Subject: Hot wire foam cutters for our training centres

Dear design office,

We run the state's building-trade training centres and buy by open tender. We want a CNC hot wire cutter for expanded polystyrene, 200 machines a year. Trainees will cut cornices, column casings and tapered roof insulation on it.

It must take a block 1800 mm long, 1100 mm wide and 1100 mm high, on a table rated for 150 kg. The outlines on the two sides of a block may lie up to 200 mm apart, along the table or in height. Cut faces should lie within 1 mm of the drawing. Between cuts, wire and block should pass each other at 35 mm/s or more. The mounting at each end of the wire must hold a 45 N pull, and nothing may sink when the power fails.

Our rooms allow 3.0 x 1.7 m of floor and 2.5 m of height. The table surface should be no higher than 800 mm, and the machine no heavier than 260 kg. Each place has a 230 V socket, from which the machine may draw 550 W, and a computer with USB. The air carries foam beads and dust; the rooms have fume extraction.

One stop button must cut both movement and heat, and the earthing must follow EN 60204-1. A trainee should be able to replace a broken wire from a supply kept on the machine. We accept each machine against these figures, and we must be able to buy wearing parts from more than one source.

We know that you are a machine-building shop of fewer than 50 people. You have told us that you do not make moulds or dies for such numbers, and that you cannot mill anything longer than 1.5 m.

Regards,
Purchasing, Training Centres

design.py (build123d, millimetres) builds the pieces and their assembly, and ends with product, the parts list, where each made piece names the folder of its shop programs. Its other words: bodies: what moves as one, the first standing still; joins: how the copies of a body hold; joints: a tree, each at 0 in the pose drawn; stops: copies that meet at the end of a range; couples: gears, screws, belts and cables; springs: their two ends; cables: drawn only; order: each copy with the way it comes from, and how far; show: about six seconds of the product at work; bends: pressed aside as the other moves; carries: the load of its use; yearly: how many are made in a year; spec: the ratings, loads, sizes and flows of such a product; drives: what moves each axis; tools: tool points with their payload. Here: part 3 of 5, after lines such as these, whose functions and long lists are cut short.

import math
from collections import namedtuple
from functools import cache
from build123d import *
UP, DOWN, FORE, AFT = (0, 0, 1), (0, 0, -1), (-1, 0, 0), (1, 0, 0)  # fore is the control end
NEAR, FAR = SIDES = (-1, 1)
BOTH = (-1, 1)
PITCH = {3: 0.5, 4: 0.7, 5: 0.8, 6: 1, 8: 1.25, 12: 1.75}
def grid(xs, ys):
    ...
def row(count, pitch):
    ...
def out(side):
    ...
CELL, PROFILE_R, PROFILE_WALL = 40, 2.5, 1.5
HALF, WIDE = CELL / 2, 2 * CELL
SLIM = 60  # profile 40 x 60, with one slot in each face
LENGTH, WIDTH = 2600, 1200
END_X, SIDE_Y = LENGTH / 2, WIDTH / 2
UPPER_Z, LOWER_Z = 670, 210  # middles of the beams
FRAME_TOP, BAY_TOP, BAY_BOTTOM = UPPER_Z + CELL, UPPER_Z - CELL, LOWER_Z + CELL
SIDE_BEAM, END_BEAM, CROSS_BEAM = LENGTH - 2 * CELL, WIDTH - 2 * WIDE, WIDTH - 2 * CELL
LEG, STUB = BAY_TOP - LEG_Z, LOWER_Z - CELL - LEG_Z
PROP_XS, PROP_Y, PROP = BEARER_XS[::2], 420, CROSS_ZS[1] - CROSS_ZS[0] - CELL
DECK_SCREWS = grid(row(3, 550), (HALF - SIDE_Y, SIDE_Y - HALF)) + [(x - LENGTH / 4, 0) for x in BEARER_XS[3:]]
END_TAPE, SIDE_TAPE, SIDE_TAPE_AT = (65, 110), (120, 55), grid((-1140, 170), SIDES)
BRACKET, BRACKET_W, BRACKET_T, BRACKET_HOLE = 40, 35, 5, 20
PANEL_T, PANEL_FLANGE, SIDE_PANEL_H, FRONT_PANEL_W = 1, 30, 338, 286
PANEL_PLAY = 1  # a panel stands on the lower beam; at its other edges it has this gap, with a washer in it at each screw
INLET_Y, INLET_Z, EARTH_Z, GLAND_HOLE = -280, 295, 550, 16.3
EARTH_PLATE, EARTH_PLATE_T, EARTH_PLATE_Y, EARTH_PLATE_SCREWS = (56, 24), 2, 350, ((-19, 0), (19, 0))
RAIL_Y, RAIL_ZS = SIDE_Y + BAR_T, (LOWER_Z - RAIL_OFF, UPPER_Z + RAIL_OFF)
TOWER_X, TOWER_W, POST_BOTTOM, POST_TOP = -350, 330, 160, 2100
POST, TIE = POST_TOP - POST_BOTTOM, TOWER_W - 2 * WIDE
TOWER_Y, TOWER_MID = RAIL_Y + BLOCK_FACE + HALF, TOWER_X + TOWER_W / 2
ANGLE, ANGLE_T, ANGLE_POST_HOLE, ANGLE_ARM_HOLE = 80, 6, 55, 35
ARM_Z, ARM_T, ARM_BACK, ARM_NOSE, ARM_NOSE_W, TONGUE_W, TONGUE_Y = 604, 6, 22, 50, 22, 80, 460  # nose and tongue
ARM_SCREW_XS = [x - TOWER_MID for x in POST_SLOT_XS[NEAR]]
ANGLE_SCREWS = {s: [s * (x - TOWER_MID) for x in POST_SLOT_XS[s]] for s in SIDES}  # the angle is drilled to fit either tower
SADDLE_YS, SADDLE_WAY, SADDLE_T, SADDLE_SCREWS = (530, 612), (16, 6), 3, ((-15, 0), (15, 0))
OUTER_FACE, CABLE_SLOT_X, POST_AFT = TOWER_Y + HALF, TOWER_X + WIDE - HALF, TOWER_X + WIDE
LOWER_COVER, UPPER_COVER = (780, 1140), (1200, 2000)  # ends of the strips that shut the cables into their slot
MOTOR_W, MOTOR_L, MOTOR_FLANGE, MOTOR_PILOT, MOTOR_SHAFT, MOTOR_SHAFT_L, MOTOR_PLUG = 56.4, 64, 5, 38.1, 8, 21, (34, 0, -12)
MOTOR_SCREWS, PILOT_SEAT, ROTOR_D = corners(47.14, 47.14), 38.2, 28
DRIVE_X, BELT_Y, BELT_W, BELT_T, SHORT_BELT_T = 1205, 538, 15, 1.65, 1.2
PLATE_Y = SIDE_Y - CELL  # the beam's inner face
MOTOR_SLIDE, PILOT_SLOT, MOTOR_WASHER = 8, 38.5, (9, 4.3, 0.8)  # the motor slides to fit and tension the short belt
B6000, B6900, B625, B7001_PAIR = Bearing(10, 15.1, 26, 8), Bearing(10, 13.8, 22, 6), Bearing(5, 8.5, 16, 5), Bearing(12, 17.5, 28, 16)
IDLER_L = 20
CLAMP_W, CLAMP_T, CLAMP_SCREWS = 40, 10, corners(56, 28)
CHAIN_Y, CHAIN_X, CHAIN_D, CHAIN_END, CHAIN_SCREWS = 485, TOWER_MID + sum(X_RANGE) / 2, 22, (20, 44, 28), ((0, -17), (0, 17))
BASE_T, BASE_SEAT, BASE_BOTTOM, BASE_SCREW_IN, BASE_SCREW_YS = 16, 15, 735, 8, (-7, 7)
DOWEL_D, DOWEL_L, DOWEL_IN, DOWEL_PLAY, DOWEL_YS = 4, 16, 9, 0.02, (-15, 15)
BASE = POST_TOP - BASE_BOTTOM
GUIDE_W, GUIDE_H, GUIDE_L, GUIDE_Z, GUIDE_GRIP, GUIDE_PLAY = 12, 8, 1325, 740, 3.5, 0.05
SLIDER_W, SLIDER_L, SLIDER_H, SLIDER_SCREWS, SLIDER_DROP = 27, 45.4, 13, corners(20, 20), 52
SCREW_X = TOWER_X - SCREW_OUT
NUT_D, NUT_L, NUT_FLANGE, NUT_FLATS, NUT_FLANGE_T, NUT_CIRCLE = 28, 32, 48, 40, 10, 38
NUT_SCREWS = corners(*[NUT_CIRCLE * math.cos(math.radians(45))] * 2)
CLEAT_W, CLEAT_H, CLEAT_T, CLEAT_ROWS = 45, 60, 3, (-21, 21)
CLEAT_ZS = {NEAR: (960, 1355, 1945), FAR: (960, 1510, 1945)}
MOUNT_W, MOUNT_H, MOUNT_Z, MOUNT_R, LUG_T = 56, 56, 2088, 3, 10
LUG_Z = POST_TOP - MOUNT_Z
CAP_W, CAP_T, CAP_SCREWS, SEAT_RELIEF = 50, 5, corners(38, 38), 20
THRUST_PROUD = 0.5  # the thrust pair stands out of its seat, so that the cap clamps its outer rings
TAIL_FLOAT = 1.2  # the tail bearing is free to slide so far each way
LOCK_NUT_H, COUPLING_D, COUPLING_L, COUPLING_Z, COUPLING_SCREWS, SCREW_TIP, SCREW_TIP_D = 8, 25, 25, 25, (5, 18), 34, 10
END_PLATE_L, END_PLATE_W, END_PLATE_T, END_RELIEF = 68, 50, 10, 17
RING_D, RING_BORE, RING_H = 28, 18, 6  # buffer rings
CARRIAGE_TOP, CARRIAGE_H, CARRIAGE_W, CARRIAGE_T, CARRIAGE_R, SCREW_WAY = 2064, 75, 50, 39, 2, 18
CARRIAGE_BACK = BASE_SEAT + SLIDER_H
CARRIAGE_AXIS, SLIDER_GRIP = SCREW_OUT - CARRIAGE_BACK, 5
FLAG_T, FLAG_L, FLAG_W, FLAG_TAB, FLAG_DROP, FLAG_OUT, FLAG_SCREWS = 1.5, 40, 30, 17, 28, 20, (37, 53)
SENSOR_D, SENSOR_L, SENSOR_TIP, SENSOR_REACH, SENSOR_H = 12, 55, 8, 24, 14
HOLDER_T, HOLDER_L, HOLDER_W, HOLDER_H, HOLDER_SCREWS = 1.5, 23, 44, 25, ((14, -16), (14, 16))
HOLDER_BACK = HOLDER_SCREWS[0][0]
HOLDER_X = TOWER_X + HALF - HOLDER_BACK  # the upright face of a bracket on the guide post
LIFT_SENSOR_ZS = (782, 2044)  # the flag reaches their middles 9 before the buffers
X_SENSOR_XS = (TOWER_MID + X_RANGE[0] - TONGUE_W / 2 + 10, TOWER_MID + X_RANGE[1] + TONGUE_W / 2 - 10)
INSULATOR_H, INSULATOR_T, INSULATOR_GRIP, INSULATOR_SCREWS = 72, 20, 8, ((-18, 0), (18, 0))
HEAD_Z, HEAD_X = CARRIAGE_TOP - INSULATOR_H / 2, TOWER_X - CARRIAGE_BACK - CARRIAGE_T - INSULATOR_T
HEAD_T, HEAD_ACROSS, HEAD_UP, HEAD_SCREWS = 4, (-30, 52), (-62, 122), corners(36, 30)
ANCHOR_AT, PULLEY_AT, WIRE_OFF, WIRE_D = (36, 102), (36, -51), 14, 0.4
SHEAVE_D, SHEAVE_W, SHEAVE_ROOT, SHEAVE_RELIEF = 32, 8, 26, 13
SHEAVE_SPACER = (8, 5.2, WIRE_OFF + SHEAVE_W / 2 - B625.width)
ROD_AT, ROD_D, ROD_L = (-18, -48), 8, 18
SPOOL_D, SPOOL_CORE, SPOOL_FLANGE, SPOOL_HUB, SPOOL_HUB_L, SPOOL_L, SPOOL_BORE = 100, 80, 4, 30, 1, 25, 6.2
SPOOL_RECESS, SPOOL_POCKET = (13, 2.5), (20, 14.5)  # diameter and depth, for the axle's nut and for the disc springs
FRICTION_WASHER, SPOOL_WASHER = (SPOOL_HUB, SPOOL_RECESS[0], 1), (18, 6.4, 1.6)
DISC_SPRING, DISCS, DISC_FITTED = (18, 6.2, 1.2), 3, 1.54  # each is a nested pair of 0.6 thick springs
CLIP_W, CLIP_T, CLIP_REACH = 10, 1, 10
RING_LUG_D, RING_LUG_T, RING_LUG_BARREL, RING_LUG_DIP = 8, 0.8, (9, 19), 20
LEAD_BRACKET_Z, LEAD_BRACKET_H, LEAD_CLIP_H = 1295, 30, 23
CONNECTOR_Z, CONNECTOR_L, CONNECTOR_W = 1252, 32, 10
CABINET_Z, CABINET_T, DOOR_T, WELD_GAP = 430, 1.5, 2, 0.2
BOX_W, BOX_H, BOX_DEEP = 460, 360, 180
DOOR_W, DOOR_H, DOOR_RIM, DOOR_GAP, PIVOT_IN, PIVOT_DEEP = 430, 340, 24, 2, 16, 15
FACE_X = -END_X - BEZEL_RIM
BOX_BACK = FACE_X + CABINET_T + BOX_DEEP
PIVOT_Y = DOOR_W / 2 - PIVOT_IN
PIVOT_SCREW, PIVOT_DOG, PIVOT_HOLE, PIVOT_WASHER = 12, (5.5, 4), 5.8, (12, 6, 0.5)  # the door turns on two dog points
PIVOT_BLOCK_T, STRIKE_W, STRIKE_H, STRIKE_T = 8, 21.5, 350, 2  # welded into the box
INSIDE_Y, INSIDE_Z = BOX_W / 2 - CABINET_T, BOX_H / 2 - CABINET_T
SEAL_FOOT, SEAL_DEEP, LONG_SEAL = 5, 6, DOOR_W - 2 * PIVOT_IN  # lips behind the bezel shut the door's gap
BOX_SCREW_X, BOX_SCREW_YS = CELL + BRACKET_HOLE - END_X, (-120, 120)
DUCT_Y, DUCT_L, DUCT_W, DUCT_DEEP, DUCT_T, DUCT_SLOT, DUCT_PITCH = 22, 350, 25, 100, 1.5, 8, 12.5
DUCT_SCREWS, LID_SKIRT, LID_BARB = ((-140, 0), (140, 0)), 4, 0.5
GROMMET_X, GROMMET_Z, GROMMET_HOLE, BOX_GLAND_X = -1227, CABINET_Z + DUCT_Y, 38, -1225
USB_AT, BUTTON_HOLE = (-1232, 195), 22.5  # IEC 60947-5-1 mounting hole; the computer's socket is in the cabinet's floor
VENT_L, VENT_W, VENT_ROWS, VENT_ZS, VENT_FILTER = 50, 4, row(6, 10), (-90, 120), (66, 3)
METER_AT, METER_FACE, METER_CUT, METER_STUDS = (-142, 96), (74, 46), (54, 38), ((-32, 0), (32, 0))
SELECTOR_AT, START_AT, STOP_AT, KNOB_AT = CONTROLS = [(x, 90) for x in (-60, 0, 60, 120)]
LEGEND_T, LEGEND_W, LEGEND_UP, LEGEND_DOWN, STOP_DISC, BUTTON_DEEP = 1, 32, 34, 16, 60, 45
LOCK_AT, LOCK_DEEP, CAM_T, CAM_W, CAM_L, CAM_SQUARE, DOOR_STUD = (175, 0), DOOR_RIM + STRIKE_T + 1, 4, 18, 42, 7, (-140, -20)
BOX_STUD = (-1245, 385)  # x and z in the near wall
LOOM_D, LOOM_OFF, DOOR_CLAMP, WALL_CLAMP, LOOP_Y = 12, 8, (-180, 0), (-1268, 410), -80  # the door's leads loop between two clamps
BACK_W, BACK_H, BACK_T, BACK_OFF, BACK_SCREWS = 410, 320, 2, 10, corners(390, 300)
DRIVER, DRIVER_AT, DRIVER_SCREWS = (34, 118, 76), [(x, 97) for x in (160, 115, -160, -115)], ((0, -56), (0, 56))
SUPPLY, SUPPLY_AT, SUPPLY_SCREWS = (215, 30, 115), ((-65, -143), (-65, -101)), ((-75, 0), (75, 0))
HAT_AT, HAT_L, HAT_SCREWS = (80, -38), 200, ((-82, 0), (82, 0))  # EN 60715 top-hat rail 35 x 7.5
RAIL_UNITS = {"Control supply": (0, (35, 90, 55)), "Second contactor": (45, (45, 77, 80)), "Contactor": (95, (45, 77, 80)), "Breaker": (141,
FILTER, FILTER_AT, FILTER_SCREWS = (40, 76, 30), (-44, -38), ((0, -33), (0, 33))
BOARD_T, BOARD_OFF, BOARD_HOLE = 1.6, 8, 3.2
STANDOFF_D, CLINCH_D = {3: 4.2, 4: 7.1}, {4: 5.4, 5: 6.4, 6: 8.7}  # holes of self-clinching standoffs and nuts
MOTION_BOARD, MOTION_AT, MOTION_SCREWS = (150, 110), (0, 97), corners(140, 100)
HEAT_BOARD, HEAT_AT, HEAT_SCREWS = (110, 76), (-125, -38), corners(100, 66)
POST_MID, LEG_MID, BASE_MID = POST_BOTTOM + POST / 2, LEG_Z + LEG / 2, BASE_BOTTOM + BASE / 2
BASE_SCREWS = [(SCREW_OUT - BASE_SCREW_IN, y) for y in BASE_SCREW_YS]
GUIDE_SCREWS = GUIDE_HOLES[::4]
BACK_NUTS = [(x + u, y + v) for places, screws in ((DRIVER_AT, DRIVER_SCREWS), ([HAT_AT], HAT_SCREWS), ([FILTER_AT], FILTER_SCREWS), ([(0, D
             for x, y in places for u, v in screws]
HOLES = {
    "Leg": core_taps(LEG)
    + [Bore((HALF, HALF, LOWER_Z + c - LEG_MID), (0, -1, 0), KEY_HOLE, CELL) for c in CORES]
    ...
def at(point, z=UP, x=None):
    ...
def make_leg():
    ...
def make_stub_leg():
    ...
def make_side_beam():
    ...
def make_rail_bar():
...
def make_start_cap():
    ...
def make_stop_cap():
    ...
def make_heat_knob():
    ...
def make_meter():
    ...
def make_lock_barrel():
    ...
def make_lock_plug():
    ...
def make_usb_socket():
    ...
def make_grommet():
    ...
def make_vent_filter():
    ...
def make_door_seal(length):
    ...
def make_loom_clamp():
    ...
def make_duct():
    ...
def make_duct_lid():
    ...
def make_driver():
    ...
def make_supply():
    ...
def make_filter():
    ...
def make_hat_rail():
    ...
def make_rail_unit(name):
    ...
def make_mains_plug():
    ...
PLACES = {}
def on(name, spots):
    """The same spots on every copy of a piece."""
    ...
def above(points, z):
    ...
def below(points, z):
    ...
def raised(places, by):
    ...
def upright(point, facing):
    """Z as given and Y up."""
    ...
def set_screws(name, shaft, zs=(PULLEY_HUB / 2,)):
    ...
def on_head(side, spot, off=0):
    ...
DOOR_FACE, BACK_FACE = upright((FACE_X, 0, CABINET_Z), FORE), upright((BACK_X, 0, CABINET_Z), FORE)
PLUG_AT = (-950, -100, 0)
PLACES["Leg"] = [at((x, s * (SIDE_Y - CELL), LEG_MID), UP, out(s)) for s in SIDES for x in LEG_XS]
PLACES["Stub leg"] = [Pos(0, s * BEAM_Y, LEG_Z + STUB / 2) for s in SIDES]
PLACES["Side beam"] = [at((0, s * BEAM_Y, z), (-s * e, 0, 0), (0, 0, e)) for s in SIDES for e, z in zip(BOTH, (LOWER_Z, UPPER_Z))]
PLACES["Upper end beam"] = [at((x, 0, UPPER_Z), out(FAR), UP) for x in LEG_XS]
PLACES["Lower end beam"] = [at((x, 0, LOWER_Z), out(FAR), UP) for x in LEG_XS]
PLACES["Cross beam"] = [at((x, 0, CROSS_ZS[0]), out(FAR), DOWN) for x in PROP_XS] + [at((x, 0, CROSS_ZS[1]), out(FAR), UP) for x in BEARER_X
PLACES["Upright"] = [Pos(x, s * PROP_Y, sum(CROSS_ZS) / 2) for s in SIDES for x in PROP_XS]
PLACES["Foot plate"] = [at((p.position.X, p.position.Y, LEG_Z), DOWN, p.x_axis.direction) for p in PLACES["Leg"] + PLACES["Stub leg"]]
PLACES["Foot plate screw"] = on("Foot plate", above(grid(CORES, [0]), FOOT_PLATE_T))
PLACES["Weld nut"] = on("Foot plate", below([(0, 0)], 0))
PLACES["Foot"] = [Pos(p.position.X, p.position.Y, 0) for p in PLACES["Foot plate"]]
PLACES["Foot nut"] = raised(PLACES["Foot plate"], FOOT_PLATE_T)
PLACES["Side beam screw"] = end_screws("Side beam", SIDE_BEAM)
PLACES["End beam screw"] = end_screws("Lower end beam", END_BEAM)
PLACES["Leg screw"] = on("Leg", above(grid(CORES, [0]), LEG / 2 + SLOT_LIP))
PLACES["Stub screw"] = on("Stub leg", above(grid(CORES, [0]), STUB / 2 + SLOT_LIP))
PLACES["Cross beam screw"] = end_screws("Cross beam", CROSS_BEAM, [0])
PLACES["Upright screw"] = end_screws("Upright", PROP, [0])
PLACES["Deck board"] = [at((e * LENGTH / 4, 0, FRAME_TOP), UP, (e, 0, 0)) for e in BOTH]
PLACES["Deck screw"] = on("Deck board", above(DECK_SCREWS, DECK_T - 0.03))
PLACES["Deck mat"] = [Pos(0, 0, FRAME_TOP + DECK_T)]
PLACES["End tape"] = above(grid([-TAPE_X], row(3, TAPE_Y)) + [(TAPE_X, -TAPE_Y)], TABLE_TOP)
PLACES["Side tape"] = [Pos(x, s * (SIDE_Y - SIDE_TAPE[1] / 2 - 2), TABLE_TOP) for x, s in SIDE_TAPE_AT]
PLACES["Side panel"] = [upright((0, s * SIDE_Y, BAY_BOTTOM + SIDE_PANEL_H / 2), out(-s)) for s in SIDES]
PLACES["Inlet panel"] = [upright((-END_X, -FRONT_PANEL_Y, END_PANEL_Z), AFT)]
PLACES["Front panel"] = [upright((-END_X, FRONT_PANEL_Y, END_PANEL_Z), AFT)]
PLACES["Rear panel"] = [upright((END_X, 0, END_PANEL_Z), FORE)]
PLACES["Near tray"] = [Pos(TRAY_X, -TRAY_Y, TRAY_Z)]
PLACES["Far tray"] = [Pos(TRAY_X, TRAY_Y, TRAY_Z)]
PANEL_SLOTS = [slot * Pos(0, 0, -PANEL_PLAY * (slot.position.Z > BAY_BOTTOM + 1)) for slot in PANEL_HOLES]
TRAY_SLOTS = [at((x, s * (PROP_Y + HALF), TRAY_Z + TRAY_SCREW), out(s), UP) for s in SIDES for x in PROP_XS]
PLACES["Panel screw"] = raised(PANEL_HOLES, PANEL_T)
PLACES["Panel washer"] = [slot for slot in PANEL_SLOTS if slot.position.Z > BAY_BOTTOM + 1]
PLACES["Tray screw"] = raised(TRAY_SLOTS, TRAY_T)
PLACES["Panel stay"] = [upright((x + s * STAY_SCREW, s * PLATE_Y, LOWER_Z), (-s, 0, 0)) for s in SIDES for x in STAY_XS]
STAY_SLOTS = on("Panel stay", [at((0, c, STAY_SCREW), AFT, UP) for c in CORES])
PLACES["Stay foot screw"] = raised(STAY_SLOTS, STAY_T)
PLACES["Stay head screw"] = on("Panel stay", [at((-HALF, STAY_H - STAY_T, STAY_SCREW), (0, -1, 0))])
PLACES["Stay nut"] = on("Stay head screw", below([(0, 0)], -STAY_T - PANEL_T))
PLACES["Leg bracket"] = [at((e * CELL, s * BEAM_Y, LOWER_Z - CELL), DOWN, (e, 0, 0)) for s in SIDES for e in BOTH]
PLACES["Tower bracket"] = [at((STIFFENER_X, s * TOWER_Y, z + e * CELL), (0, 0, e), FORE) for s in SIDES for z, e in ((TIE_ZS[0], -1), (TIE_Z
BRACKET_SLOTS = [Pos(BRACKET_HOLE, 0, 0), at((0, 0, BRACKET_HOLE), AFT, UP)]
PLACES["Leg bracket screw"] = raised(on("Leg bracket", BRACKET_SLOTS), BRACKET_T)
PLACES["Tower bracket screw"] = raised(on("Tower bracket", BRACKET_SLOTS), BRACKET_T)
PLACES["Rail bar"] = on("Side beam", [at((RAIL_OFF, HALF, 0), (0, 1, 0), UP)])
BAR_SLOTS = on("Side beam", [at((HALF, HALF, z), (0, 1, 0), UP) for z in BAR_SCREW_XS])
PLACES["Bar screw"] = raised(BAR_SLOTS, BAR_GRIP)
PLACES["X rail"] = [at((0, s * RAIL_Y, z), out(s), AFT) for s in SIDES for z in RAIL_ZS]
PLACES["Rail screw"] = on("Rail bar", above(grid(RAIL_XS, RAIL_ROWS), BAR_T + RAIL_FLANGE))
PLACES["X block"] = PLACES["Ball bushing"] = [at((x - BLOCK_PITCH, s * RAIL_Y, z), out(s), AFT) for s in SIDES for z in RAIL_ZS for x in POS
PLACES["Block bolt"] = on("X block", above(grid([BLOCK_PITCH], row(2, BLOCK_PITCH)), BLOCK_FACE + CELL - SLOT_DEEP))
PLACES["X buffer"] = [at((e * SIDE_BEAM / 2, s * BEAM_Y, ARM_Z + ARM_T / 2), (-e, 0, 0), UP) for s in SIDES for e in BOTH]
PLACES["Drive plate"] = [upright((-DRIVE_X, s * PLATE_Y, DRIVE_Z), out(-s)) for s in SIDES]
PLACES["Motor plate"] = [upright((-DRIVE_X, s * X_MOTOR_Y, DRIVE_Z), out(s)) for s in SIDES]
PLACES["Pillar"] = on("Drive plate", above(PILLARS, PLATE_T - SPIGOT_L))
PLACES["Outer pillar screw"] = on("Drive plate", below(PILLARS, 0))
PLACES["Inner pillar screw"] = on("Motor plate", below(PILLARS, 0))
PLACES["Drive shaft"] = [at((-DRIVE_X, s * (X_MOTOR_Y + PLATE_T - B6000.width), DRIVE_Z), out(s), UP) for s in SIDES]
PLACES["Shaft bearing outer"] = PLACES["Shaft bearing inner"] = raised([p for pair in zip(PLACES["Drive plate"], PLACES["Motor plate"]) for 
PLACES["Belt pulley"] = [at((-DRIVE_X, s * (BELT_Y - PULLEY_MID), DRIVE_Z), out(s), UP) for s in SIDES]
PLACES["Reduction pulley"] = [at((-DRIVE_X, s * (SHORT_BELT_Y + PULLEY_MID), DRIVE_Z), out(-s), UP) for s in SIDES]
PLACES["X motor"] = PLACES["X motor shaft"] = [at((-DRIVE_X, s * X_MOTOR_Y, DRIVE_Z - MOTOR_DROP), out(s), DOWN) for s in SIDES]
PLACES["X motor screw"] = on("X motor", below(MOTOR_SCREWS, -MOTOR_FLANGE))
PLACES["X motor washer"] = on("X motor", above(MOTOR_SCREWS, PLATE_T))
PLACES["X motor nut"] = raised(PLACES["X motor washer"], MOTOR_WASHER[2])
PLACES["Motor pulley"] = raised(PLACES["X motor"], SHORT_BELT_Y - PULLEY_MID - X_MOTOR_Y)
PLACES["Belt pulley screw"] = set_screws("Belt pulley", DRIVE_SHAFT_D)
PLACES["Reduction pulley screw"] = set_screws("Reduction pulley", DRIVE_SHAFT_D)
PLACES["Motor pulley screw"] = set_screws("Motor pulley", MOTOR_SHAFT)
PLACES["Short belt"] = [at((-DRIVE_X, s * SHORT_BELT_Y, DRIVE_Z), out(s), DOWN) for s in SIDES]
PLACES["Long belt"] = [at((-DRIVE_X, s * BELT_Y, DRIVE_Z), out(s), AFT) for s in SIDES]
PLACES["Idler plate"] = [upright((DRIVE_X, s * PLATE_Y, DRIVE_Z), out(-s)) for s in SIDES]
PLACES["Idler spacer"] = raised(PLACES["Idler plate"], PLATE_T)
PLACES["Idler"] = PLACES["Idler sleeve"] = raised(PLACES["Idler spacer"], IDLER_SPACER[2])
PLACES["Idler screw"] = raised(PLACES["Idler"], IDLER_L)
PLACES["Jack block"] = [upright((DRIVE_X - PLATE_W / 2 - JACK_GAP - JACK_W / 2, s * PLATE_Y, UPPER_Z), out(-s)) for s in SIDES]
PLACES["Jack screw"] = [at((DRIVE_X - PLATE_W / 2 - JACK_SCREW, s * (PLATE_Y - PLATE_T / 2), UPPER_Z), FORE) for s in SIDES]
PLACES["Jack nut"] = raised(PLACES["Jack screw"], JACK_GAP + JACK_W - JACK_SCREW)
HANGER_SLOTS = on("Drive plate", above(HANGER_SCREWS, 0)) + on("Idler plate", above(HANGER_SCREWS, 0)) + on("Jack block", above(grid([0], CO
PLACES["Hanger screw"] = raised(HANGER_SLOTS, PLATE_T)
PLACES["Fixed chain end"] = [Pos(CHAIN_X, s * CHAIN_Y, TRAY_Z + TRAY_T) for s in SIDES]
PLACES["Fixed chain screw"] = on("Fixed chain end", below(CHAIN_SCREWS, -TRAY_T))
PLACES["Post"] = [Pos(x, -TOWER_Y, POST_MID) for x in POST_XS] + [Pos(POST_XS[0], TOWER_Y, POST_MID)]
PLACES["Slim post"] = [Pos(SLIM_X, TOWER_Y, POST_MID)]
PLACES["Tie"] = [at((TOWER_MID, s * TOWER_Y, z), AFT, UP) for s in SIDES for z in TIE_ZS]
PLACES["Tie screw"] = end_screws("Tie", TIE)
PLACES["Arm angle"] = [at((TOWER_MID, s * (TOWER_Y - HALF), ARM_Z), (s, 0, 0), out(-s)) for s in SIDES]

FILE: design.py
ANGLE_SLOTS = [angle * at((0, ANGLE_POST_HOLE, z), AFT, (0, 1, 0)) for s, angle in zip(SIDES, PLACES["Arm angle"]) for z in ANGLE_SCREWS[s]]
PLACES["Angle screw"] = raised(ANGLE_SLOTS, ANGLE_T)
PLACES["Drive arm"] = [at((TOWER_MID, s * (TOWER_Y - HALF), ARM_Z + ARM_T * (s == NEAR)), (0, 0, s), AFT) for s in SIDES]
PLACES["Arm screw"] = on("Arm angle", [at((ANGLE_ARM_HOLE, ANGLE_T, z), (0, 1, 0)) for z in ARM_SCREW_XS])
PLACES["Cable saddle"] = [Pos(TOWER_MID, s * y, ARM_Z + ARM_T) for s in SIDES for y in SADDLE_YS]
PLACES["Saddle screw"] = on("Cable saddle", above(SADDLE_SCREWS, SADDLE_T))
PLACES["Lower slot cover"], PLACES["Upper slot cover"] = [[at((CABLE_SLOT_X, s * OUTER_FACE, z), out(s), UP) for s in SIDES] for z, _ in (LOWER_COVER, UPPER_COVER)]
PLACES["Belt clamp"] = [at((TOWER_MID, s * BELT_Y, ARM_Z), DOWN, AFT) for s in SIDES]
PLACES["Clamp screw"] = on("Belt clamp", above(CLAMP_SCREWS, CLAMP_T))
PLACES["Moving chain end"] = [at((TOWER_MID, s * CHAIN_Y, ARM_Z), DOWN, AFT) for s in SIDES]
PLACES["Moving chain screw"] = on("Moving chain end", below(CHAIN_SCREWS, -ARM_T))

# Lift modules
PLACES["Lift base"] = [Pos(TOWER_X, s * TOWER_Y, BASE_MID) for s in SIDES]
PLACES["Dowel"] = on("Lift base", [at((-BASE_SCREW_IN, y, e * (BASE / 2 - DOWEL_IN)), (0, 0, e)) for e in BOTH for y in DOWEL_YS])
PLACES["Lift cleat"] = [at((TOWER_X, s * TOWER_Y + e * HALF, z), out(e), AFT) for s in SIDES for e in BOTH for z in CLEAT_ZS[s]]
CLEAT_SLOTS = on("Lift cleat", [at((HALF, y, 0), UP, (0, 1, 0)) for y in CLEAT_ROWS])
PLACES["Cleat post screw"] = raised(CLEAT_SLOTS, CLEAT_T)
PLACES["Cleat base screw"] = on("Lift cleat", above(grid([-BASE_SCREW_IN], CLEAT_ROWS), CLEAT_T))
PLACES["Lift rail"] = [at((TOWER_X - BASE_SEAT, s * TOWER_Y, GUIDE_Z), FORE, UP) for s in SIDES]
PLACES["Lift rail screw"] = on("Lift rail", above(grid(GUIDE_SCREWS, [0]), GUIDE_GRIP))
PLACES["Lift block"] = on("Lift rail", [Pos(CARRIAGE_TOP - SLIDER_DROP - GUIDE_Z, 0, 0)])
PLACES["Carriage"] = [upright((TOWER_X - CARRIAGE_BACK, s * TOWER_Y, CARRIAGE_TOP), FORE) for s in SIDES]
PLACES["Carriage screw"] = on("Lift block", above(SLIDER_SCREWS, SLIDER_H + SLIDER_GRIP))
PLACES["Ball nut"] = [Pos(SCREW_X, s * TOWER_Y, CARRIAGE_TOP) for s in SIDES]
PLACES["Flange screw"] = on("Ball nut", above([(x, y) for x, y in NUT_SCREWS if x < 0] + grid([0], row(2, NUT_CIRCLE)), NUT_FLANGE_T))
PLACES["Motor mount"] = [Pos(SCREW_X, s * TOWER_Y, MOUNT_Z) for s in SIDES]
PLACES["Ball screw"] = PLACES["Thrust bearing outer"] = PLACES["Thrust bearing inner"] = raised(PLACES["Motor mount"], -THRUST_PROUD)
PLACES["Mount screw"] = on("Motor mount", above(BASE_SCREWS, LUG_Z + LUG_T))
PLACES["Bearing cap"] = raised(PLACES["Ball screw"], -CAP_T)
PLACES["Cap screw"] = on("Bearing cap", below(CAP_SCREWS, 0))
PLACES["Upper buffer"] = raised(PLACES["Bearing cap"], -RING_H)
PLACES["Lock nut"] = raised(PLACES["Ball screw"], B7001_PAIR.width)
PLACES["Coupling"] = raised(PLACES["Motor mount"], COUPLING_Z)
PLACES["Lower coupling screw"] = set_screws("Coupling", SCREW_TIP_D, COUPLING_SCREWS[:1])
PLACES["Upper coupling screw"] = set_screws("Coupling", MOTOR_SHAFT, COUPLING_SCREWS[1:])
PLACES["Lift motor"] = PLACES["Lift motor shaft"] = on("Motor mount", below([(0, 0)], MOUNT_H))
PLACES["Lift motor screw"] = on("Lift motor", below(MOTOR_SCREWS, -MOTOR_FLANGE))
PLACES["Lower buffer"] = [Pos(SCREW_X, s * TOWER_Y, BASE_BOTTOM) for s in SIDES]
PLACES["End plate"] = raised(PLACES["Lower buffer"], -END_PLATE_T)
PLACES["End plate screw"] = on("End plate", below(BASE_SCREWS, 0))
PLACES["Tail bearing outer"] = PLACES["Tail bearing inner"] = raised(PLACES["Lower buffer"], -TAIL_FLOAT - B6900.width)
PLACES["Flag"] = [at((TOWER_X - FLAG_OUT, s * (TOWER_Y + CARRIAGE_W / 2), CARRIAGE_TOP - FLAG_DROP), out(s), FORE) for s in SIDES]
PLACES["Flag screw"] = on("Flag", above([(u - FLAG_OUT, 0) for u in FLAG_SCREWS], FLAG_T))

# Limit sensors: on each side two for X, then two for the lift
PLACES["Sensor bracket"] = [place for s in SIDES for place in
                            [at((x, s * PLATE_Y, UPPER_Z - HALF - HOLDER_BACK), out(-s), UP) for x in X_SENSOR_XS]
                            + [at((HOLDER_X, s * OUTER_FACE, z), out(s), AFT) for z in LIFT_SENSOR_ZS]]
HOLDER_SLOTS = [at((x, y, 0), UP, (0, 1, 0)) for x, y in HOLDER_SCREWS]
SENSOR_SLOTS = on("Sensor bracket", HOLDER_SLOTS)
PLACES["Sensor screw"] = raised(SENSOR_SLOTS, HOLDER_T)
PLACES["Sensor"] = PLACES["Sensor tip"] = on("Sensor bracket", [at((0, 0, SENSOR_H), FORE, (0, 1, 0))])
PLACES["Sensor nut"] = on("Sensor", [Pos(0, 0, 0), *below([(0, 0)], -HOLDER_T)])

# Wire heads
PLACES["Insulator"] = on("Carriage", [Pos(0, -INSULATOR_H / 2, CARRIAGE_T)])
PLACES["Insulator screw"] = on("Insulator", above(INSULATOR_SCREWS, INSULATOR_GRIP))
PLACES["Wire plate"] = [upright((HEAD_X - HEAD_T * (s == FAR), s * TOWER_Y, HEAD_Z), (s, 0, 0)) for s in SIDES]
PLACES["Wire plate screw"] = on("Insulator", above(HEAD_SCREWS, INSULATOR_T + HEAD_T))
PLACES["Pulley spacer"] = [at(on_head(s, PULLEY_AT), FORE, UP) for s in SIDES]
PLACES["Guide pulley"] = raised(PLACES["Pulley spacer"], WIRE_OFF - SHEAVE_W / 2)
PLACES["Pulley bearing outer"] = PLACES["Pulley bearing inner"] = raised(PLACES["Pulley spacer"], SHEAVE_SPACER[2])
PLACES["Pulley screw"] = raised(PLACES["Guide pulley"], SHEAVE_W)
PLACES["Upper lead clip"] = [at(on_head(s, PULLEY_AT, -HEAD_T), AFT, DOWN) for s in SIDES]
PLACES["Pulley nut"] = raised(PLACES["Upper lead clip"], CLIP_T)
PLACES["Contact rod"] = [at(on_head(s, ROD_AT), FORE, UP) for s in SIDES]
PLACES["Lead lug"] = [at(on_head(s, ROD_AT, -HEAD_T), AFT, out(s)) * Rot(0, 0, -s * RING_LUG_DIP) for s in SIDES]
PLACES["Contact screw"] = raised(PLACES["Lead lug"], RING_LUG_T)
PLACES["Eyelet"] = on("Contact rod", [at((0, 0, WIRE_OFF), (0, 1, 0))])
PLACES["Spring anchor"] = [at(on_head(NEAR, ANCHOR_AT), FORE, UP)]
PLACES["Anchor screw"] = on("Spring anchor", below([(0, 0)], -HEAD_T))
PLACES["Friction washer"] = PLACES["Axle nut"] = [at(on_head(FAR, ANCHOR_AT), FORE, UP)]
PLACES["Spool screw"] = on("Axle nut", below([(0, 0)], -HEAD_T))
PLACES["Spool"] = raised(PLACES["Friction washer"], FRICTION_WASHER[2])
PLACES["Spool washer"] = raised(PLACES["Spool"], SPOOL_L - SPOOL_POCKET[1])
PLACES["Spool spring"] = raised(PLACES["Spool washer"], SPOOL_WASHER[2])

PLACES["Spool nut"] = raised(PLACES["Spool spring"], DISCS * DISC_FITTED)
WIRE_R = (SHEAVE_ROOT + WIRE_D) / 2
SPRING_LEAN = math.asin(WIRE_R / (ANCHOR_AT[1] - PULLEY_AT[1]))
SPRING_WAY = Vector(0, -math.sin(SPRING_LEAN), -math.cos(SPRING_LEAN))
PLACES["Wire spring"] = [at(on_head(NEAR, ANCHOR_AT, WIRE_OFF), SPRING_WAY, AFT)]
PLACES["Coiled lead"] = [at(low, high - low, out(-s)) for s, (low, high) in zip(SIDES, map(lead_ends, SIDES))]
PLACES["Lead bracket"] = [at((HOLDER_X, s * OUTER_FACE, LEAD_BRACKET_Z), out(s), AFT) for s in SIDES]
PLACES["Lower lead clip"] = [at((HOLDER_X, s * (OUTER_FACE + LEAD_CLIP_H), LEAD_BRACKET_Z), FORE, UP) for s in SIDES]
PLACES["Lead grip screw"] = raised(PLACES["Lower lead clip"], CLIP_T)
PLACES["Lead grip nut"] = on("Lower lead clip", below([(0, 0)], -HOLDER_T))
PLACES["Lead connector"] = [at((TOWER_X + HALF, s * OUTER_FACE, CONNECTOR_Z), out(s), AFT) for s in SIDES]
LEAD_SLOTS = on("Lead bracket", HOLDER_SLOTS) + on("Lead connector", [Rot(0, 0, 90)])
PLACES["Lead bracket screw"] = raised(LEAD_SLOTS, HOLDER_T)

# Cabinet
PLACES["Cabinet box"] = [upright((BOX_BACK, 0, CABINET_Z), FORE)]
PLACES["Bezel"] = PLACES["Door"] = [upright((FACE_X, 0, CABINET_Z), AFT)]
FLOOR_BRACKETS, ROOF_BRACKETS = [[at((CELL - END_X, y, z), way, AFT) for y in BOX_SCREW_YS] for z, way in ((BAY_BOTTOM, DOWN), (BAY_TOP, UP))]
PLACES["Cabinet bracket"] = FLOOR_BRACKETS + ROOF_BRACKETS
CABINET_SLOTS = on("Cabinet bracket", [BRACKET_SLOTS[1] * Rot(0, 0, 90)])
PLACES["Cabinet bracket screw"] = raised(CABINET_SLOTS, BRACKET_T)
PLACES["Cabinet floor screw"], PLACES["Cabinet roof screw"] = [[place * Pos(BRACKET_HOLE, 0, BRACKET_T) for place in pair] for pair in (FLOOR_BRACKETS, ROOF_BRACKETS)]
PLACES["Cabinet spacer"] = on("Cabinet roof screw", below([(0, 0)], -BRACKET_T))
PLACES["Cabinet nut"] = [at((BOX_SCREW_X, y, CABINET_Z + e * INSIDE_Z), (0, 0, -e)) for e in BOTH for y in BOX_SCREW_YS]
PLACES["Door strike"] = [upright((FACE_X + DOOR_RIM, STRIKE_W / 2 - INSIDE_Y, CABINET_Z), AFT)]
PLACES["Pivot block"] = [at((FACE_X + PIVOT_DEEP, PIVOT_Y, CABINET_Z + e * INSIDE_Z), (0, 0, -e), out(NEAR)) for e in BOTH]
PLACES["Pivot washer"] = raised(PLACES["Pivot block"][:1], PIVOT_BLOCK_T)  # the door rests on it, and has 0.5 of end play at the upper pivot
PLACES["Pivot screw"] = on("Pivot block", below([(0, 0)], 0))
PLACES["Side seal"] = [at((FACE_X + CABINET_T, s * DOOR_W / 2, CABINET_Z), AFT, out(s)) for s in SIDES]
PLACES["Long seal"] = [at((FACE_X + CABINET_T, -PIVOT_IN, CABINET_Z + e * DOOR_H / 2), AFT, (0, 0, e)) for e in BOTH]
PLACES["Plate standoff"] = on("Cabinet box", above(BACK_SCREWS, 0))
PLACES["Back plate"] = raised([BACK_FACE], -BACK_T)
PLACES["Back plate screw"] = on("Back plate", above(BACK_SCREWS, BACK_T))
PLACES["Driver"] = on("Back plate", above(DRIVER_AT, BACK_T))
PLACES["Driver screw"] = on("Driver", above(DRIVER_SCREWS, 3))
PLACES["Motor supply"] = on("Back plate", above(SUPPLY_AT[:1], BACK_T))
PLACES["Wire supply"] = on("Back plate", above(SUPPLY_AT[1:], BACK_T))
PLACES["Supply screw"] = on("Motor supply", below(SUPPLY_SCREWS, -BACK_T)) + on("Wire supply", below(SUPPLY_SCREWS, -BACK_T))
PLACES["Hat rail"] = on("Back plate", above([HAT_AT], BACK_T))
PLACES["Mains filter"] = on("Back plate", above([FILTER_AT], BACK_T))
PLACES["Switchgear screw"] = on("Hat rail", above(HAT_SCREWS, 1)) + on("Mains filter", above(FILTER_SCREWS, 1))
PLACES.update({name: [BACK_FACE * Pos(x, HAT_AT[1], 0)] for name, (x, _) in RAIL_UNITS.items()})
PLACES["Back plate nut"] = on("Back plate", below(BACK_NUTS, 0))
PLACES["Board standoff"] = on("Back plate", above(BOARD_POSTS, 0))
PLACES["Board screw"] = raised(PLACES["Board standoff"], BOARD_OFF + BOARD_T)
PLACES["Motion board"] = on("Back plate", above([MOTION_AT], BOARD_OFF))
PLACES["Heat board"] = on("Back plate", above([HEAT_AT], BOARD_OFF))
PLACES["Duct"] = on("Back plate", above([(0, DUCT_Y)], BACK_T))
PLACES["Duct screw"] = on("Duct", above(DUCT_SCREWS, DUCT_T))
PLACES["Duct lid"] = raised(PLACES["Duct"], DUCT_DEEP)
PLACES["Grommet"] = [at((GROMMET_X, s * BOX_W / 2, GROMMET_Z), out(s), FORE) for s in SIDES]
PLACES["Vent filter"] = [at((BOX_BACK - VENT_L, s * BOX_W / 2, CABINET_Z + z), out(s), AFT) for s in SIDES for z in VENT_ZS]
PLACES["Wall cable clamp"] = [at((WALL_CLAMP[0], INSIDE_Y, WALL_CLAMP[1]), out(NEAR), UP)]
PLACES["Box earth stud"] = [at((BOX_STUD[0], -BOX_W / 2, BOX_STUD[1]), out(FAR))]
PLACES["Box toothed washer"] = raised(PLACES["Box earth stud"], CABINET_T)
PLACES["Box earth nut"] = raised(PLACES["Box toothed washer"], TOOTHED_WASHER[2])
PLACES["Earth plate"] = PLACES["Frame earth stud"] = [at((CELL - END_X, EARTH_PLATE_Y, LOWER_Z + HALF), AFT, out(FAR))]
EARTH_SLOTS = on("Earth plate", above(EARTH_PLATE_SCREWS, 0))
PLACES["Frame earth screw"] = raised(EARTH_SLOTS, EARTH_PLATE_T)
PLACES["Frame toothed washer"] = raised(PLACES["Earth plate"], EARTH_PLATE_T)
PLACES["Frame earth nut"] = raised(PLACES["Frame toothed washer"], TOOTHED_WASHER[2])
PLACES["Box gland"] = [at((BOX_GLAND_X, -BOX_W / 2, INLET_Z), out(NEAR))]
PLACES["Box gland nut"] = on("Box gland", below([(0, 0)], -CABINET_T))
PLACES["Inlet gland"] = [at((-END_X, INLET_Y, INLET_Z), FORE)]
PLACES["Inlet gland nut"] = on("Inlet gland", below([(0, 0)], -PANEL_T))
PLACES["Earth screw"] = [at((-END_X, INLET_Y, EARTH_Z), FORE)]
PLACES["Toothed washer"] = on("Earth screw", below([(0, 0)], -PANEL_T))
PLACES["Earth nut"] = raised(PLACES["Toothed washer"], TOOTHED_WASHER[2])
PLACES["USB socket"] = [at((*USB_AT, CABINET_Z - BOX_H / 2), DOWN, AFT)]
PLACES["Socket nut"] = on("USB socket", below([(0, 0)], -CABINET_T))
PLACES["Mains plug"] = [Pos(*PLUG_AT)]

# Door
PLACES["Legend plate"] = [DOOR_FACE * spot for spot in above([SELECTOR_AT, KNOB_AT], 0)]
PLACES["Start plate"] = [DOOR_FACE * Pos(*START_AT)]
PLACES["Stop disc"] = [DOOR_FACE * Pos(*STOP_AT)]
CONTROL_UNITS = (("Selector", "Selector handle"), ("Start button", "Start cap"), ("Stop button", "Stop cap"), ("Potentiometer", "Heat knob"))
PLACES.update({name: [DOOR_FACE * Pos(*spot, LEGEND_T)] for unit, spot in zip(CONTROL_UNITS, CONTROLS) for name in unit})
PLACES["Selector handle"] = on("Selector", [Rot(0, 0, -45)])
PLACES["Control nut"] = [DOOR_FACE * spot for spot in below(CONTROLS, -DOOR_T)]
PLACES["Meter"] = [DOOR_FACE * Pos(*METER_AT)]
PLACES["Meter nut"] = on("Meter", below(METER_STUDS, -DOOR_T))
PLACES["Lock barrel"] = PLACES["Lock plug"] = [DOOR_FACE * Pos(*LOCK_AT)]
PLACES["Barrel nut"] = on("Lock barrel", below([(0, 0)], -DOOR_T))
PLACES["Lock cam"] = on("Lock plug", below([(0, 0)], -LOCK_DEEP))
PLACES["Cam screw"] = raised(PLACES["Lock cam"], CAM_T)
PLACES["Door earth stud"] = [DOOR_FACE * spot for spot in below([DOOR_STUD], 0)]
PLACES["Door toothed washer"] = raised(PLACES["Door earth stud"], DOOR_T)
PLACES["Door earth nut"] = raised(PLACES["Door toothed washer"], TOOTHED_WASHER[2])
PLACES["Door cable clamp"] = [DOOR_FACE * at((*DOOR_CLAMP, -DOOR_T), DOWN, (0, 1, 0))]

# Slot nuts: X along the slot, Z out of it
DECK_SLOTS = on("Deck board", [at((x, y, 0), UP, AFT if y else out(FAR)) for x, y in DECK_SCREWS])
PLACES["Hammer nut M5"] = [slot for slot in PANEL_SLOTS if slot.position.Z > BAY_TOP - 1]  # the legs' screws close this slot's ends
PLACES["Hammer nut M6"] = CABINET_SLOTS + STAY_SLOTS
PLACES["Slot nut M5"] = [slot for slot in PANEL_SLOTS if slot.position.Z < BAY_TOP - 1] + TRAY_SLOTS + SENSOR_SLOTS + CLEAT_SLOTS + LEAD_SLOTS + EARTH_SLOTS
PLACES["Slot nut M6"] = DECK_SLOTS + BAR_SLOTS + HANGER_SLOTS + PLACES["X buffer"] + ANGLE_SLOTS + on("Leg bracket", BRACKET_SLOTS) + on("Tower bracket", BRACKET_SLOTS)

# Screws by their use: standard, thread, length
CAP, BUTTON = "ISO4762", "ISO7380"
SCREWS = {
    "Foot plate screw": (BUTTON, 8, 20), "Side beam screw": (BUTTON, 8, 20), "End beam screw": (BUTTON, 8, 20), "Tie screw": (BUTTON, 8, 20),
    "Stub screw": (BUTTON, 8, 20), "Cross beam screw": (BUTTON, 8, 20), "Leg screw": (BUTTON, 8, 20), "Upright screw": (BUTTON, 8, 20), "Idler screw": (CAP, 8, 30),
    "Block bolt": (CAP, 6, 35), "Hanger screw": (CAP, 6, 20), "Outer pillar screw": (CAP, 6, 20), "Inner pillar screw": (CAP, 6, 20),
    "Leg bracket screw": (BUTTON, 6, 16), "Tower bracket screw": (BUTTON, 6, 16), "Cabinet bracket screw": (BUTTON, 6, 16), "Angle screw": (BUTTON, 6, 16),
    "Cabinet floor screw": (BUTTON, 6, 12), "Cabinet roof screw": (BUTTON, 6, 35), "Anchor screw": (BUTTON, 6, 10), "Spool screw": (BUTTON, 6, 30),
    "Bar screw": (BUTTON, 6, 16), "Stay foot screw": (BUTTON, 6, 16), "Stay head screw": (BUTTON, 5, 8), "Lead bracket screw": (BUTTON, 5, 10), "Lead grip screw": (BUTTON, 5, 10),
    "Rail screw": (CAP, 5, 12), "Arm screw": (CAP, 5, 12), "Clamp screw": (CAP, 5, 16),
    "Flange screw": (BUTTON, 5, 20), "Mount screw": (CAP, 5, 20), "End plate screw": (CAP, 5, 20), "Pulley screw": (CAP, 5, 30),
    "Panel screw": (BUTTON, 5, 12), "Tray screw": (BUTTON, 5, 12), "Sensor screw": (BUTTON, 5, 10), "Cleat post screw": (BUTTON, 5, 12),
    "Wire plate screw": (BUTTON, 5, 16), "Earth screw": (BUTTON, 5, 12), "Frame earth screw": (BUTTON, 5, 12),
    "X motor screw": (CAP, 4, 20), "Lift motor screw": (CAP, 4, 12), "Insulator screw": (CAP, 4, 16),
    "Cleat base screw": (BUTTON, 4, 10), "Cap screw": (BUTTON, 4, 16), "Fixed chain screw": (BUTTON, 4, 10), "Moving chain screw": (BUTTON, 4, 16),
    "Contact screw": (BUTTON, 4, 10), "Back plate screw": (BUTTON, 4, 8), "Driver screw": (BUTTON, 4, 8), "Supply screw": (BUTTON, 4, 6),
    "Switchgear screw": (BUTTON, 4, 6), "Saddle screw": (BUTTON, 4, 8), "Duct screw": (BUTTON, 4, 8),
    "Lift rail screw": (CAP, 3, 10), "Carriage screw": (CAP, 3, 8), "Flag screw": (BUTTON, 3, 6), "Board screw": (BUTTON, 3, 6),
}
SET_SCREWS = ("Belt pulley screw", "Reduction pulley screw", "Motor pulley screw", "Lower coupling screw", "Upper coupling screw")


def placed(name, piece):
    return [place * piece for place in PLACES[name]]


def screws(name):
    standard, d, length = SCREWS[name]
    return placed(name, make_cap_screw(d, length) if standard == CAP else make_button_screw(d, length))


if __name__ == "__main__":
    assembly = Compound(children=[
        *placed("Leg", make_leg()),  # Leg
        *placed("Stub leg", make_stub_leg()),  # Stub leg
        *placed("Side beam", make_side_beam()),  # Side beam
        *placed("Upper end beam", make_upper_end_beam()),  # Upper end beam
        *placed("Lower end beam", make_lower_end_beam()),  # Lower end beam
        *placed("Cross beam", make_cross_beam()),  # Cross beam
        *placed("Upright", make_upright()),  # Upright
        *placed("Foot plate", make_foot_plate()),  # Foot plate
        *placed("Weld nut", make_weld_nut()),  # Weld nut
        *screws("Foot plate screw"),  # Foot plate screw
        *placed("Foot", make_foot()),  # Foot
        *placed("Foot nut", make_nut(12, 18, 10.8)),  # Foot nut
        *screws("Side beam screw"),  # Side beam screw
        *screws("End beam screw"),  # End beam screw
        *screws("Leg screw"),  # Leg screw
        *screws("Stub screw"),  # Stub screw
        *screws("Cross beam screw"),  # Cross beam screw
        *screws("Upright screw"),  # Upright screw
        *placed("Deck board", make_deck_board()),  # Deck board
        *placed("Deck screw", make_deck_screw()),  # Deck screw
        *placed("Deck mat", make_deck_mat()),  # Deck mat
        *placed("End tape", make_tape(END_TAPE)),  # End tape
        *placed("Side tape", make_tape(SIDE_TAPE)),  # Side tape
        *placed("Side panel", make_side_panel()),  # Side panel
        *placed("Inlet panel", make_inlet_panel()),  # Inlet panel
        *placed("Front panel", make_front_panel()),  # Front panel
        *placed("Rear panel", make_rear_panel()),  # Rear panel
        *placed("Near tray", make_near_tray()),  # Near tray
        *placed("Far tray", make_far_tray()),  # Far tray
        *screws("Panel screw"),  # Panel screw
        *placed("Panel washer", make_ring(15, 5.3, PANEL_PLAY)),  # Panel washer
        *screws("Tray screw"),  # Tray screw
        *placed("Panel stay", make_panel_stay()),  # Panel stay
        *screws("Stay foot screw"),  # Stay foot screw
        *screws("Stay head screw"),  # Stay head screw
        *placed("Stay nut", make_clinch_nut(5, 8.7, 2)),  # Stay nut
        *placed("Leg bracket", make_corner_bracket()),  # Leg bracket
        *placed("Tower bracket", make_corner_bracket()),  # Tower bracket
        *screws("Leg bracket screw"),  # Leg bracket screw
        *screws("Tower bracket screw"),  # Tower bracket screw
        *placed("X rail", make_x_rail()),  # X rail
        *screws("Rail screw"),  # Rail screw
        *placed("Rail bar", make_rail_bar()),  # Rail bar
        *screws("Bar screw"),  # Bar screw
        *placed("X block", make_x_block()),  # X block
        *placed("Ball bushing", make_ball_bushing()),  # Ball bushing
        *screws("Block bolt"),  # Block bolt
        *placed("X buffer", make_x_buffer()),  # X buffer
        *placed("Drive plate", make_drive_plate()),  # Drive plate
        *placed("Motor plate", make_motor_plate()),  # Motor plate
        *placed("Pillar", make_pillar()),  # Pillar
        *screws("Outer pillar screw"),  # Outer pillar screw
        *screws("Inner pillar screw"),  # Inner pillar screw
        *placed("Drive shaft", make_drive_shaft()),  # Drive shaft
        *placed("Shaft bearing outer", make_outer_ring(B6000)),  # Shaft bearing outer
        *placed("Shaft bearing inner", make_inner_ring(B6000)),  # Shaft bearing inner
        *placed("Belt pulley", make_belt_pulley()),  # Belt pulley
        *placed("Reduction pulley", make_reduction_pulley()),  # Reduction pulley
        *placed("X motor", make_motor()),  # X motor
        *placed("X motor shaft", make_motor_shaft()),  # X motor shaft
        *screws("X motor screw"),  # X motor screw
        *placed("X motor washer", make_ring(*MOTOR_WASHER)),  # X motor washer
        *placed("X motor nut", make_nut(4, 7, 3.2)),  # X motor nut
        *placed("Motor pulley", make_motor_pulley()),  # Motor pulley
        *placed("Belt pulley screw", make_set_screw()),  # Belt pulley screw
        *placed("Reduction pulley screw", make_set_screw()),  # Reduction pulley screw
        *placed("Motor pulley screw", make_set_screw()),  # Motor pulley screw
        *placed("Short belt", make_short_belt()),  # Short belt
        *placed("Long belt", make_long_belt()),  # Long belt
        *placed("Idler plate", make_idler_plate()),  # Idler plate
        *placed("Idler spacer", make_idler_spacer()),  # Idler spacer
        *placed("Idler", make_idler()),  # Idler
        *placed("Idler sleeve", make_ring(12, 8.1, IDLER_L)),  # Idler sleeve
        *screws("Idler screw"),  # Idler screw
        *placed("Jack block", make_jack_block()),  # Jack block
        *placed("Jack screw", make_jack_screw()),  # Jack screw
        *placed("Jack nut", make_nut(5, 8, 4.7)),  # Jack nut
        *screws("Hanger screw"),  # Hanger screw
        *placed("Fixed chain end", make_chain_end()),  # Fixed chain end
        *screws("Fixed chain screw"),  # Fixed chain screw
        *placed("Post", make_post()),  # Post
        *placed("Slim post", make_slim_post()),  # Slim post
        *placed("Tie", make_tie()),  # Tie
        *screws("Tie screw"),  # Tie screw
        *placed("Arm angle", make_arm_angle()),  # Arm angle
        *screws("Angle screw"),  # Angle screw
        *placed("Drive arm", make_drive_arm()),  # Drive arm
        *screws("Arm screw"),  # Arm screw
        *placed("Cable saddle", make_cable_saddle()),  # Cable saddle
        *screws("Saddle screw"),  # Saddle screw
        *placed("Lower slot cover", make_slot_cover(*LOWER_COVER)),  # Lower slot cover
        *placed("Upper slot cover", make_slot_cover(*UPPER_COVER)),  # Upper slot cover
        *placed("Belt clamp", make_belt_clamp()),  # Belt clamp
        *screws("Clamp screw"),  # Clamp screw
        *placed("Moving chain end", make_chain_end()),  # Moving chain end
        *screws("Moving chain screw"),  # Moving chain screw
        *placed("Lift base", make_lift_base()),  # Lift base
        *placed("Dowel", make_dowel()),  # Dowel
        *placed("Lift cleat", make_lift_cleat()),  # Lift cleat
        *screws("Cleat post screw"),  # Cleat post screw
        *screws("Cleat base screw"),  # Cleat base screw
        *placed("Lift rail", make_lift_rail()),  # Lift rail
        *screws("Lift rail screw"),  # Lift rail screw
        *placed("Lift block", make_lift_block()),  # Lift block
        *placed("Carriage", make_carriage()),  # Carriage
        *screws("Carriage screw"),  # Carriage screw
        *placed("Ball nut", make_ball_nut()),  # Ball nut
        *screws("Flange screw"),  # Flange screw
        *placed("Motor mount", make_motor_mount()),  # Motor mount
        *placed("Ball screw", make_ball_screw()),  # Ball screw
        *placed("Thrust bearing outer", make_outer_ring(B7001_PAIR)),  # Thrust bearing outer
        *placed("Thrust bearing inner", make_inner_ring(B7001_PAIR)),  # Thrust bearing inner
        *screws("Mount screw"),  # Mount screw

        *placed("Bearing cap", make_bearing_cap()),  # Bearing cap
        *screws("Cap screw"),  # Cap screw
        *placed("Upper buffer", make_ring(RING_D, RING_BORE, RING_H)),  # Upper buffer
        *placed("Lock nut", make_lock_nut()),  # Lock nut
        *placed("Coupling", make_coupling()),  # Coupling
        *placed("Lower coupling screw", make_set_screw()),  # Lower coupling screw
        *placed("Upper coupling screw", make_set_screw()),  # Upper coupling screw
        *placed("Lift motor", make_motor()),  # Lift motor
        *placed("Lift motor shaft", make_motor_shaft()),  # Lift motor shaft
        *screws("Lift motor screw"),  # Lift motor screw
        *placed("Lower buffer", make_ring(RING_D, RING_BORE, RING_H)),  # Lower buffer
        *placed("End plate", make_end_plate()),  # End plate
        *screws("End plate screw"),  # End plate screw
        *placed("Tail bearing outer", make_outer_ring(B6900)),  # Tail bearing outer
        *placed("Tail bearing inner", make_inner_ring(B6900)),  # Tail bearing inner
        *placed("Flag", make_flag()),  # Flag
        *screws("Flag screw"),  # Flag screw
        *placed("Sensor bracket", make_sensor_bracket()),  # Sensor bracket
        *screws("Sensor screw"),  # Sensor screw
        *placed("Sensor", make_sensor()),  # Sensor
        *placed("Sensor tip", make_sensor_tip()),  # Sensor tip
        *placed("Sensor nut", make_nut(12, 18, 6)),  # Sensor nut
        *placed("Insulator", make_insulator()),  # Insulator
        *screws("Insulator screw"),  # Insulator screw
        *placed("Wire plate", make_wire_plate()),  # Wire plate
        *screws("Wire plate screw"),  # Wire plate screw
        *placed("Pulley spacer", make_pulley_spacer()),  # Pulley spacer
        *placed("Guide pulley", make_guide_pulley()),  # Guide pulley
        *placed("Pulley bearing outer", make_outer_ring(B625)),  # Pulley bearing outer
        *placed("Pulley bearing inner", make_inner_ring(B625)),  # Pulley bearing inner
        *screws("Pulley screw"),  # Pulley screw
        *placed("Upper lead clip", make_lead_clip()),  # Upper lead clip
        *placed("Pulley nut", make_nylon_nut(5, 8, 4.7, 6.2)),  # Pulley nut
        *placed("Contact rod", make_contact_rod()),  # Contact rod
        *placed("Lead lug", make_lead_lug()),  # Lead lug
        *screws("Contact screw"),  # Contact screw
        *placed("Eyelet", make_eyelet()),  # Eyelet
        *placed("Spring anchor", make_spring_anchor()),  # Spring anchor
        *screws("Anchor screw"),  # Anchor screw
        *placed("Axle nut", make_nut(6, 10, 3)),  # Axle nut
        *placed("Friction washer", make_ring(*FRICTION_WASHER)),  # Friction washer
        *placed("Spool", make_spool()),  # Spool
        *placed("Spool washer", make_ring(*SPOOL_WASHER)),  # Spool washer
        *placed("Spool spring", make_spool_spring()),  # Spool spring
        *screws("Spool screw"),  # Spool screw
        *placed("Spool nut", make_nylon_nut(6, 10, 5.2, 7)),  # Spool nut
        *placed("Wire spring", make_wire_spring()),  # Wire spring
        *placed("Coiled lead", make_coiled_lead()),  # Coiled lead
        *placed("Lead bracket", make_lead_bracket()),  # Lead bracket
        *placed("Lower lead clip", make_lead_clip()),  # Lower lead clip
        *screws("Lead grip screw"),  # Lead grip screw
        *placed("Lead grip nut", make_nylon_nut(5, 8, 4.7, 6.2)),  # Lead grip nut
        *placed("Lead connector", make_lead_connector()),  # Lead connector
        *screws("Lead bracket screw"),  # Lead bracket screw
        *placed("Cabinet box", make_cabinet_box()),  # Cabinet box
        *placed("Bezel", make_bezel()),  # Bezel
        *placed("Door", make_door()),  # Door
        *placed("Cabinet bracket", make_corner_bracket()),  # Cabinet bracket
        *screws("Cabinet bracket screw"),  # Cabinet bracket screw
        *placed("Cabinet nut", make_clinch_nut(6, 11, 4)),  # Cabinet nut
        *placed("Cabinet spacer", make_cabinet_spacer()),  # Cabinet spacer
        *screws("Cabinet floor screw"),  # Cabinet floor screw
        *screws("Cabinet roof screw"),  # Cabinet roof screw
        *placed("Door strike", make_door_strike()),  # Door strike
        *placed("Pivot block", make_pivot_block()),  # Pivot block
        *placed("Pivot washer", make_ring(*PIVOT_WASHER)),  # Pivot washer
        *placed("Pivot screw", make_pivot_screw()),  # Pivot screw
        *placed("Side seal", make_door_seal(DOOR_H)),  # Side seal
        *placed("Long seal", make_door_seal(LONG_SEAL)),  # Long seal
        *placed("Plate standoff", make_ring(STANDOFF_D[4], 4, BACK_OFF)),  # Plate standoff
        *placed("Back plate", make_back_plate()),  # Back plate
        *screws("Back plate screw"),  # Back plate screw
        *placed("Driver", make_driver()),  # Driver
        *screws("Driver screw"),  # Driver screw
        *placed("Motor supply", make_supply()),  # Motor supply
        *placed("Wire supply", make_supply()),  # Wire supply
        *screws("Supply screw"),  # Supply screw
        *placed("Hat rail", make_hat_rail()),  # Hat rail
        *placed("Mains filter", make_filter()),  # Mains filter
        *screws("Switchgear screw"),  # Switchgear screw
        *placed("Control supply", make_rail_unit("Control supply")),  # Control supply
        *placed("Second contactor", make_rail_unit("Second contactor")),  # Second contactor
        *placed("Contactor", make_rail_unit("Contactor")),  # Contactor
        *placed("Breaker", make_rail_unit("Breaker")),  # Breaker
        *placed("Earth block", make_rail_unit("Earth block")),  # Earth block
        *placed("Back plate nut", make_clinch_nut(4, 7.9, 2)),  # Back plate nut
        *placed("Board standoff", make_ring(STANDOFF_D[3], 3, BOARD_OFF)),  # Board standoff
        *screws("Board screw"),  # Board screw
        *placed("Motion board", make_motion_board()),  # Motion board
        *placed("Heat board", make_heat_board()),  # Heat board
        *placed("Duct", make_duct()),  # Duct
        *screws("Duct screw"),  # Duct screw
        *placed("Duct lid", make_duct_lid()),  # Duct lid
        *placed("Grommet", make_grommet()),  # Grommet
        *placed("Vent filter", make_vent_filter()),  # Vent filter
        *placed("Wall cable clamp", make_loom_clamp()),  # Wall cable clamp
        *placed("Box earth stud", make_earth_stud()),  # Box earth stud
        *placed("Box toothed washer", make_ring(*TOOTHED_WASHER)),  # Box toothed washer
        *placed("Box earth nut", make_nut(5, 8, 4.7)),  # Box earth nut
        *placed("Earth plate", make_earth_plate()),  # Earth plate
        *placed("Frame earth stud", make_earth_stud()),  # Frame earth stud
        *placed("Frame earth nut", make_nut(5, 8, 4.7)),  # Frame earth nut
        *placed("Frame toothed washer", make_ring(*TOOTHED_WASHER)),  # Frame toothed washer
        *screws("Frame earth screw"),  # Frame earth screw
        *placed("Box gland", make_gland()),  # Box gland
        *placed("Box gland nut", make_nut(16, 24, 8)),  # Box gland nut
        *placed("Inlet gland", make_gland()),  # Inlet gland
        *placed("Inlet gland nut", make_nut(16, 24, 8)),  # Inlet gland nut
        *screws("Earth screw"),  # Earth screw
        *placed("Toothed washer", make_ring(*TOOTHED_WASHER)),  # Toothed washer
        *placed("Earth nut", make_nut(5, 8, 4.7)),  # Earth nut
        *placed("USB socket", make_usb_socket()),  # USB socket
        *placed("Socket nut", make_nut(22, 26, 5)),  # Socket nut
        *placed("Mains plug", make_mains_plug()),  # Mains plug
        *placed("Legend plate", make_legend_plate()),  # Legend plate
        *placed("Start plate", make_legend_plate()),  # Start plate
        *placed("Stop disc", make_stop_disc()),  # Stop disc
        *placed("Selector", make_control_body()),  # Selector
        *placed("Selector handle", make_selector_handle()),  # Selector handle
        *placed("Start button", make_control_body()),  # Start button
        *placed("Start cap", make_start_cap()),  # Start cap
        *placed("Stop button", make_control_body()),  # Stop button
        *placed("Stop cap", make_stop_cap()),  # Stop cap
        *placed("Potentiometer", make_control_body()),  # Potentiometer
        *placed("Heat knob", make_heat_knob()),  # Heat knob
        *placed("Control nut", make_nut(22, 26, 5)),  # Control nut
        *placed("Meter", make_meter()),  # Meter
        *placed("Meter nut", make_nut(3, 5.5, 2.4)),  # Meter nut
        *placed("Lock barrel", make_lock_barrel()),  # Lock barrel
        *placed("Lock plug", make_lock_plug()),  # Lock plug
        *placed("Barrel nut", make_nut(16, 24, 8)),  # Barrel nut
        *placed("Lock cam", make_lock_cam()),  # Lock cam
        *placed("Cam screw", make_cam_screw()),  # Cam screw
        *placed("Door earth stud", make_earth_stud()),  # Door earth stud
        *placed("Door toothed washer", make_ring(*TOOTHED_WASHER)),  # Door toothed washer
        *placed("Door earth nut", make_nut(5, 8, 4.7)),  # Door earth nut
        *placed("Door cable clamp", make_loom_clamp()),  # Door cable clamp
        *placed("Hammer nut M5", make_hammer_nut(5)),  # Hammer nut M5
        *placed("Hammer nut M6", make_hammer_nut(6)),  # Hammer nut M6
        *placed("Slot nut M5", make_slot_nut(5)),  # Slot nut M5
        *placed("Slot nut M6", make_slot_nut(6)),  # Slot nut M6
    ])


# ---- Names of copies
def copies(*names, side=None):
    """All copies of these pieces, or those of one side."""
    found = []
    for name in names:
        every = [f"{name}-{k + 1}" for k in range(len(PLACES[name]))]
        found += [copy for copy in every if side is None or side * place_of(copy).position.Y > 0]
    return found


def one(name, side=None):
    return copies(name, side=side)[0]


def place_of(copy):
    name, _, number = copy.rpartition("-")
    return PLACES[name][int(number) - 1]


def xyz(vector, digits=3):
    return [round(v, digits) + 0 for v in Vector(vector)]


def spot(place, *point):
    return (place * Pos(*point)).position


def outboard(found):
    return [copy for copy in found if abs(place_of(copy).position.Y) > RAIL_Y]


def inboard(found):
    return [copy for copy in found if abs(place_of(copy).position.Y) <= RAIL_Y]


PROFILES = {"Leg": (LEG, WIDE), "Stub leg": (STUB, WIDE), "Side beam": (SIDE_BEAM, WIDE), "Upper end beam": (WIDTH, WIDE), "Lower end beam": (END_BEAM, WIDE),
            "Cross beam": (CROSS_BEAM, CELL), "Upright": (PROP, CELL), "Post": (POST, WIDE), "Slim post": (POST, SLIM), "Tie": (TIE, WIDE)}
SLOT_NUTS = copies("Slot nut M5", "Slot nut M6")


def nuts_in(copy):
    length, width = PROFILES[copy.rpartition("-")[0]]
    back = place_of(copy).inverse()
    middles = {nut: spot(back * place_of(nut), 0, 0, -5) for nut in SLOT_NUTS}
    return [nut for nut, p in middles.items() if abs(p.X) < width / 2 and abs(p.Y) < HALF and abs(p.Z) < length / 2]


# ---- Pieces
def thread(d, start, end, pitch=None, male=False):
    return {"male": male, "d": d, "pitch": pitch or PITCH[d], "from": xyz(start), "to": xyz(end)}


def axial(d, z0, z1, pitch=None, male=False):
    return [thread(d, (0, 0, z0), (0, 0, z1), pitch, male)]


def taps(holes):
    return [thread(h.d, h.at, Vector(h.at) + Vector(h.along) * h.depth) for h in holes if h.tapped]


def made(material, finish, *names):
    return {name: {"folder": name.lower().replace(" ", "_"), "material": material, "finish": finish, "threads": taps(HOLES.get(name, []))} for name in names}


def bought(what, material, finish, grams, *names, **more):
    return {name: {"bought": what, "material": material, "finish": finish, "grams": grams, **more} for name in names}


def standard(what, *names, **more):
    return {name: {"bought": what, **more} for name in names}


EXTRUDED, MILLED, SHEET, STEEL = "aluminium 6063-T6", "aluminium 6061-T6", "steel DC01", "mild steel S235"
SATIN, BLACK, CREAM, PEBBLE = "#c9c5b8 anodised aluminium", "#1b1c1f anodised aluminium", "#d6d6c8 paint", "#bfc0a6 paint"
MOTOR = "stepper motor NEMA 23, 57 x 64, 1.8 deg, 1.5 N m, 3 A"
BALL_SCREW = "ball screw SFU1605 x 1400, ends machined"
X_BLOCK = "open linear ball bushing block SBR20LUU"
IDLER = "smooth flanged idler pulley for HTD 5M-15, with ball bearings, bore 8"
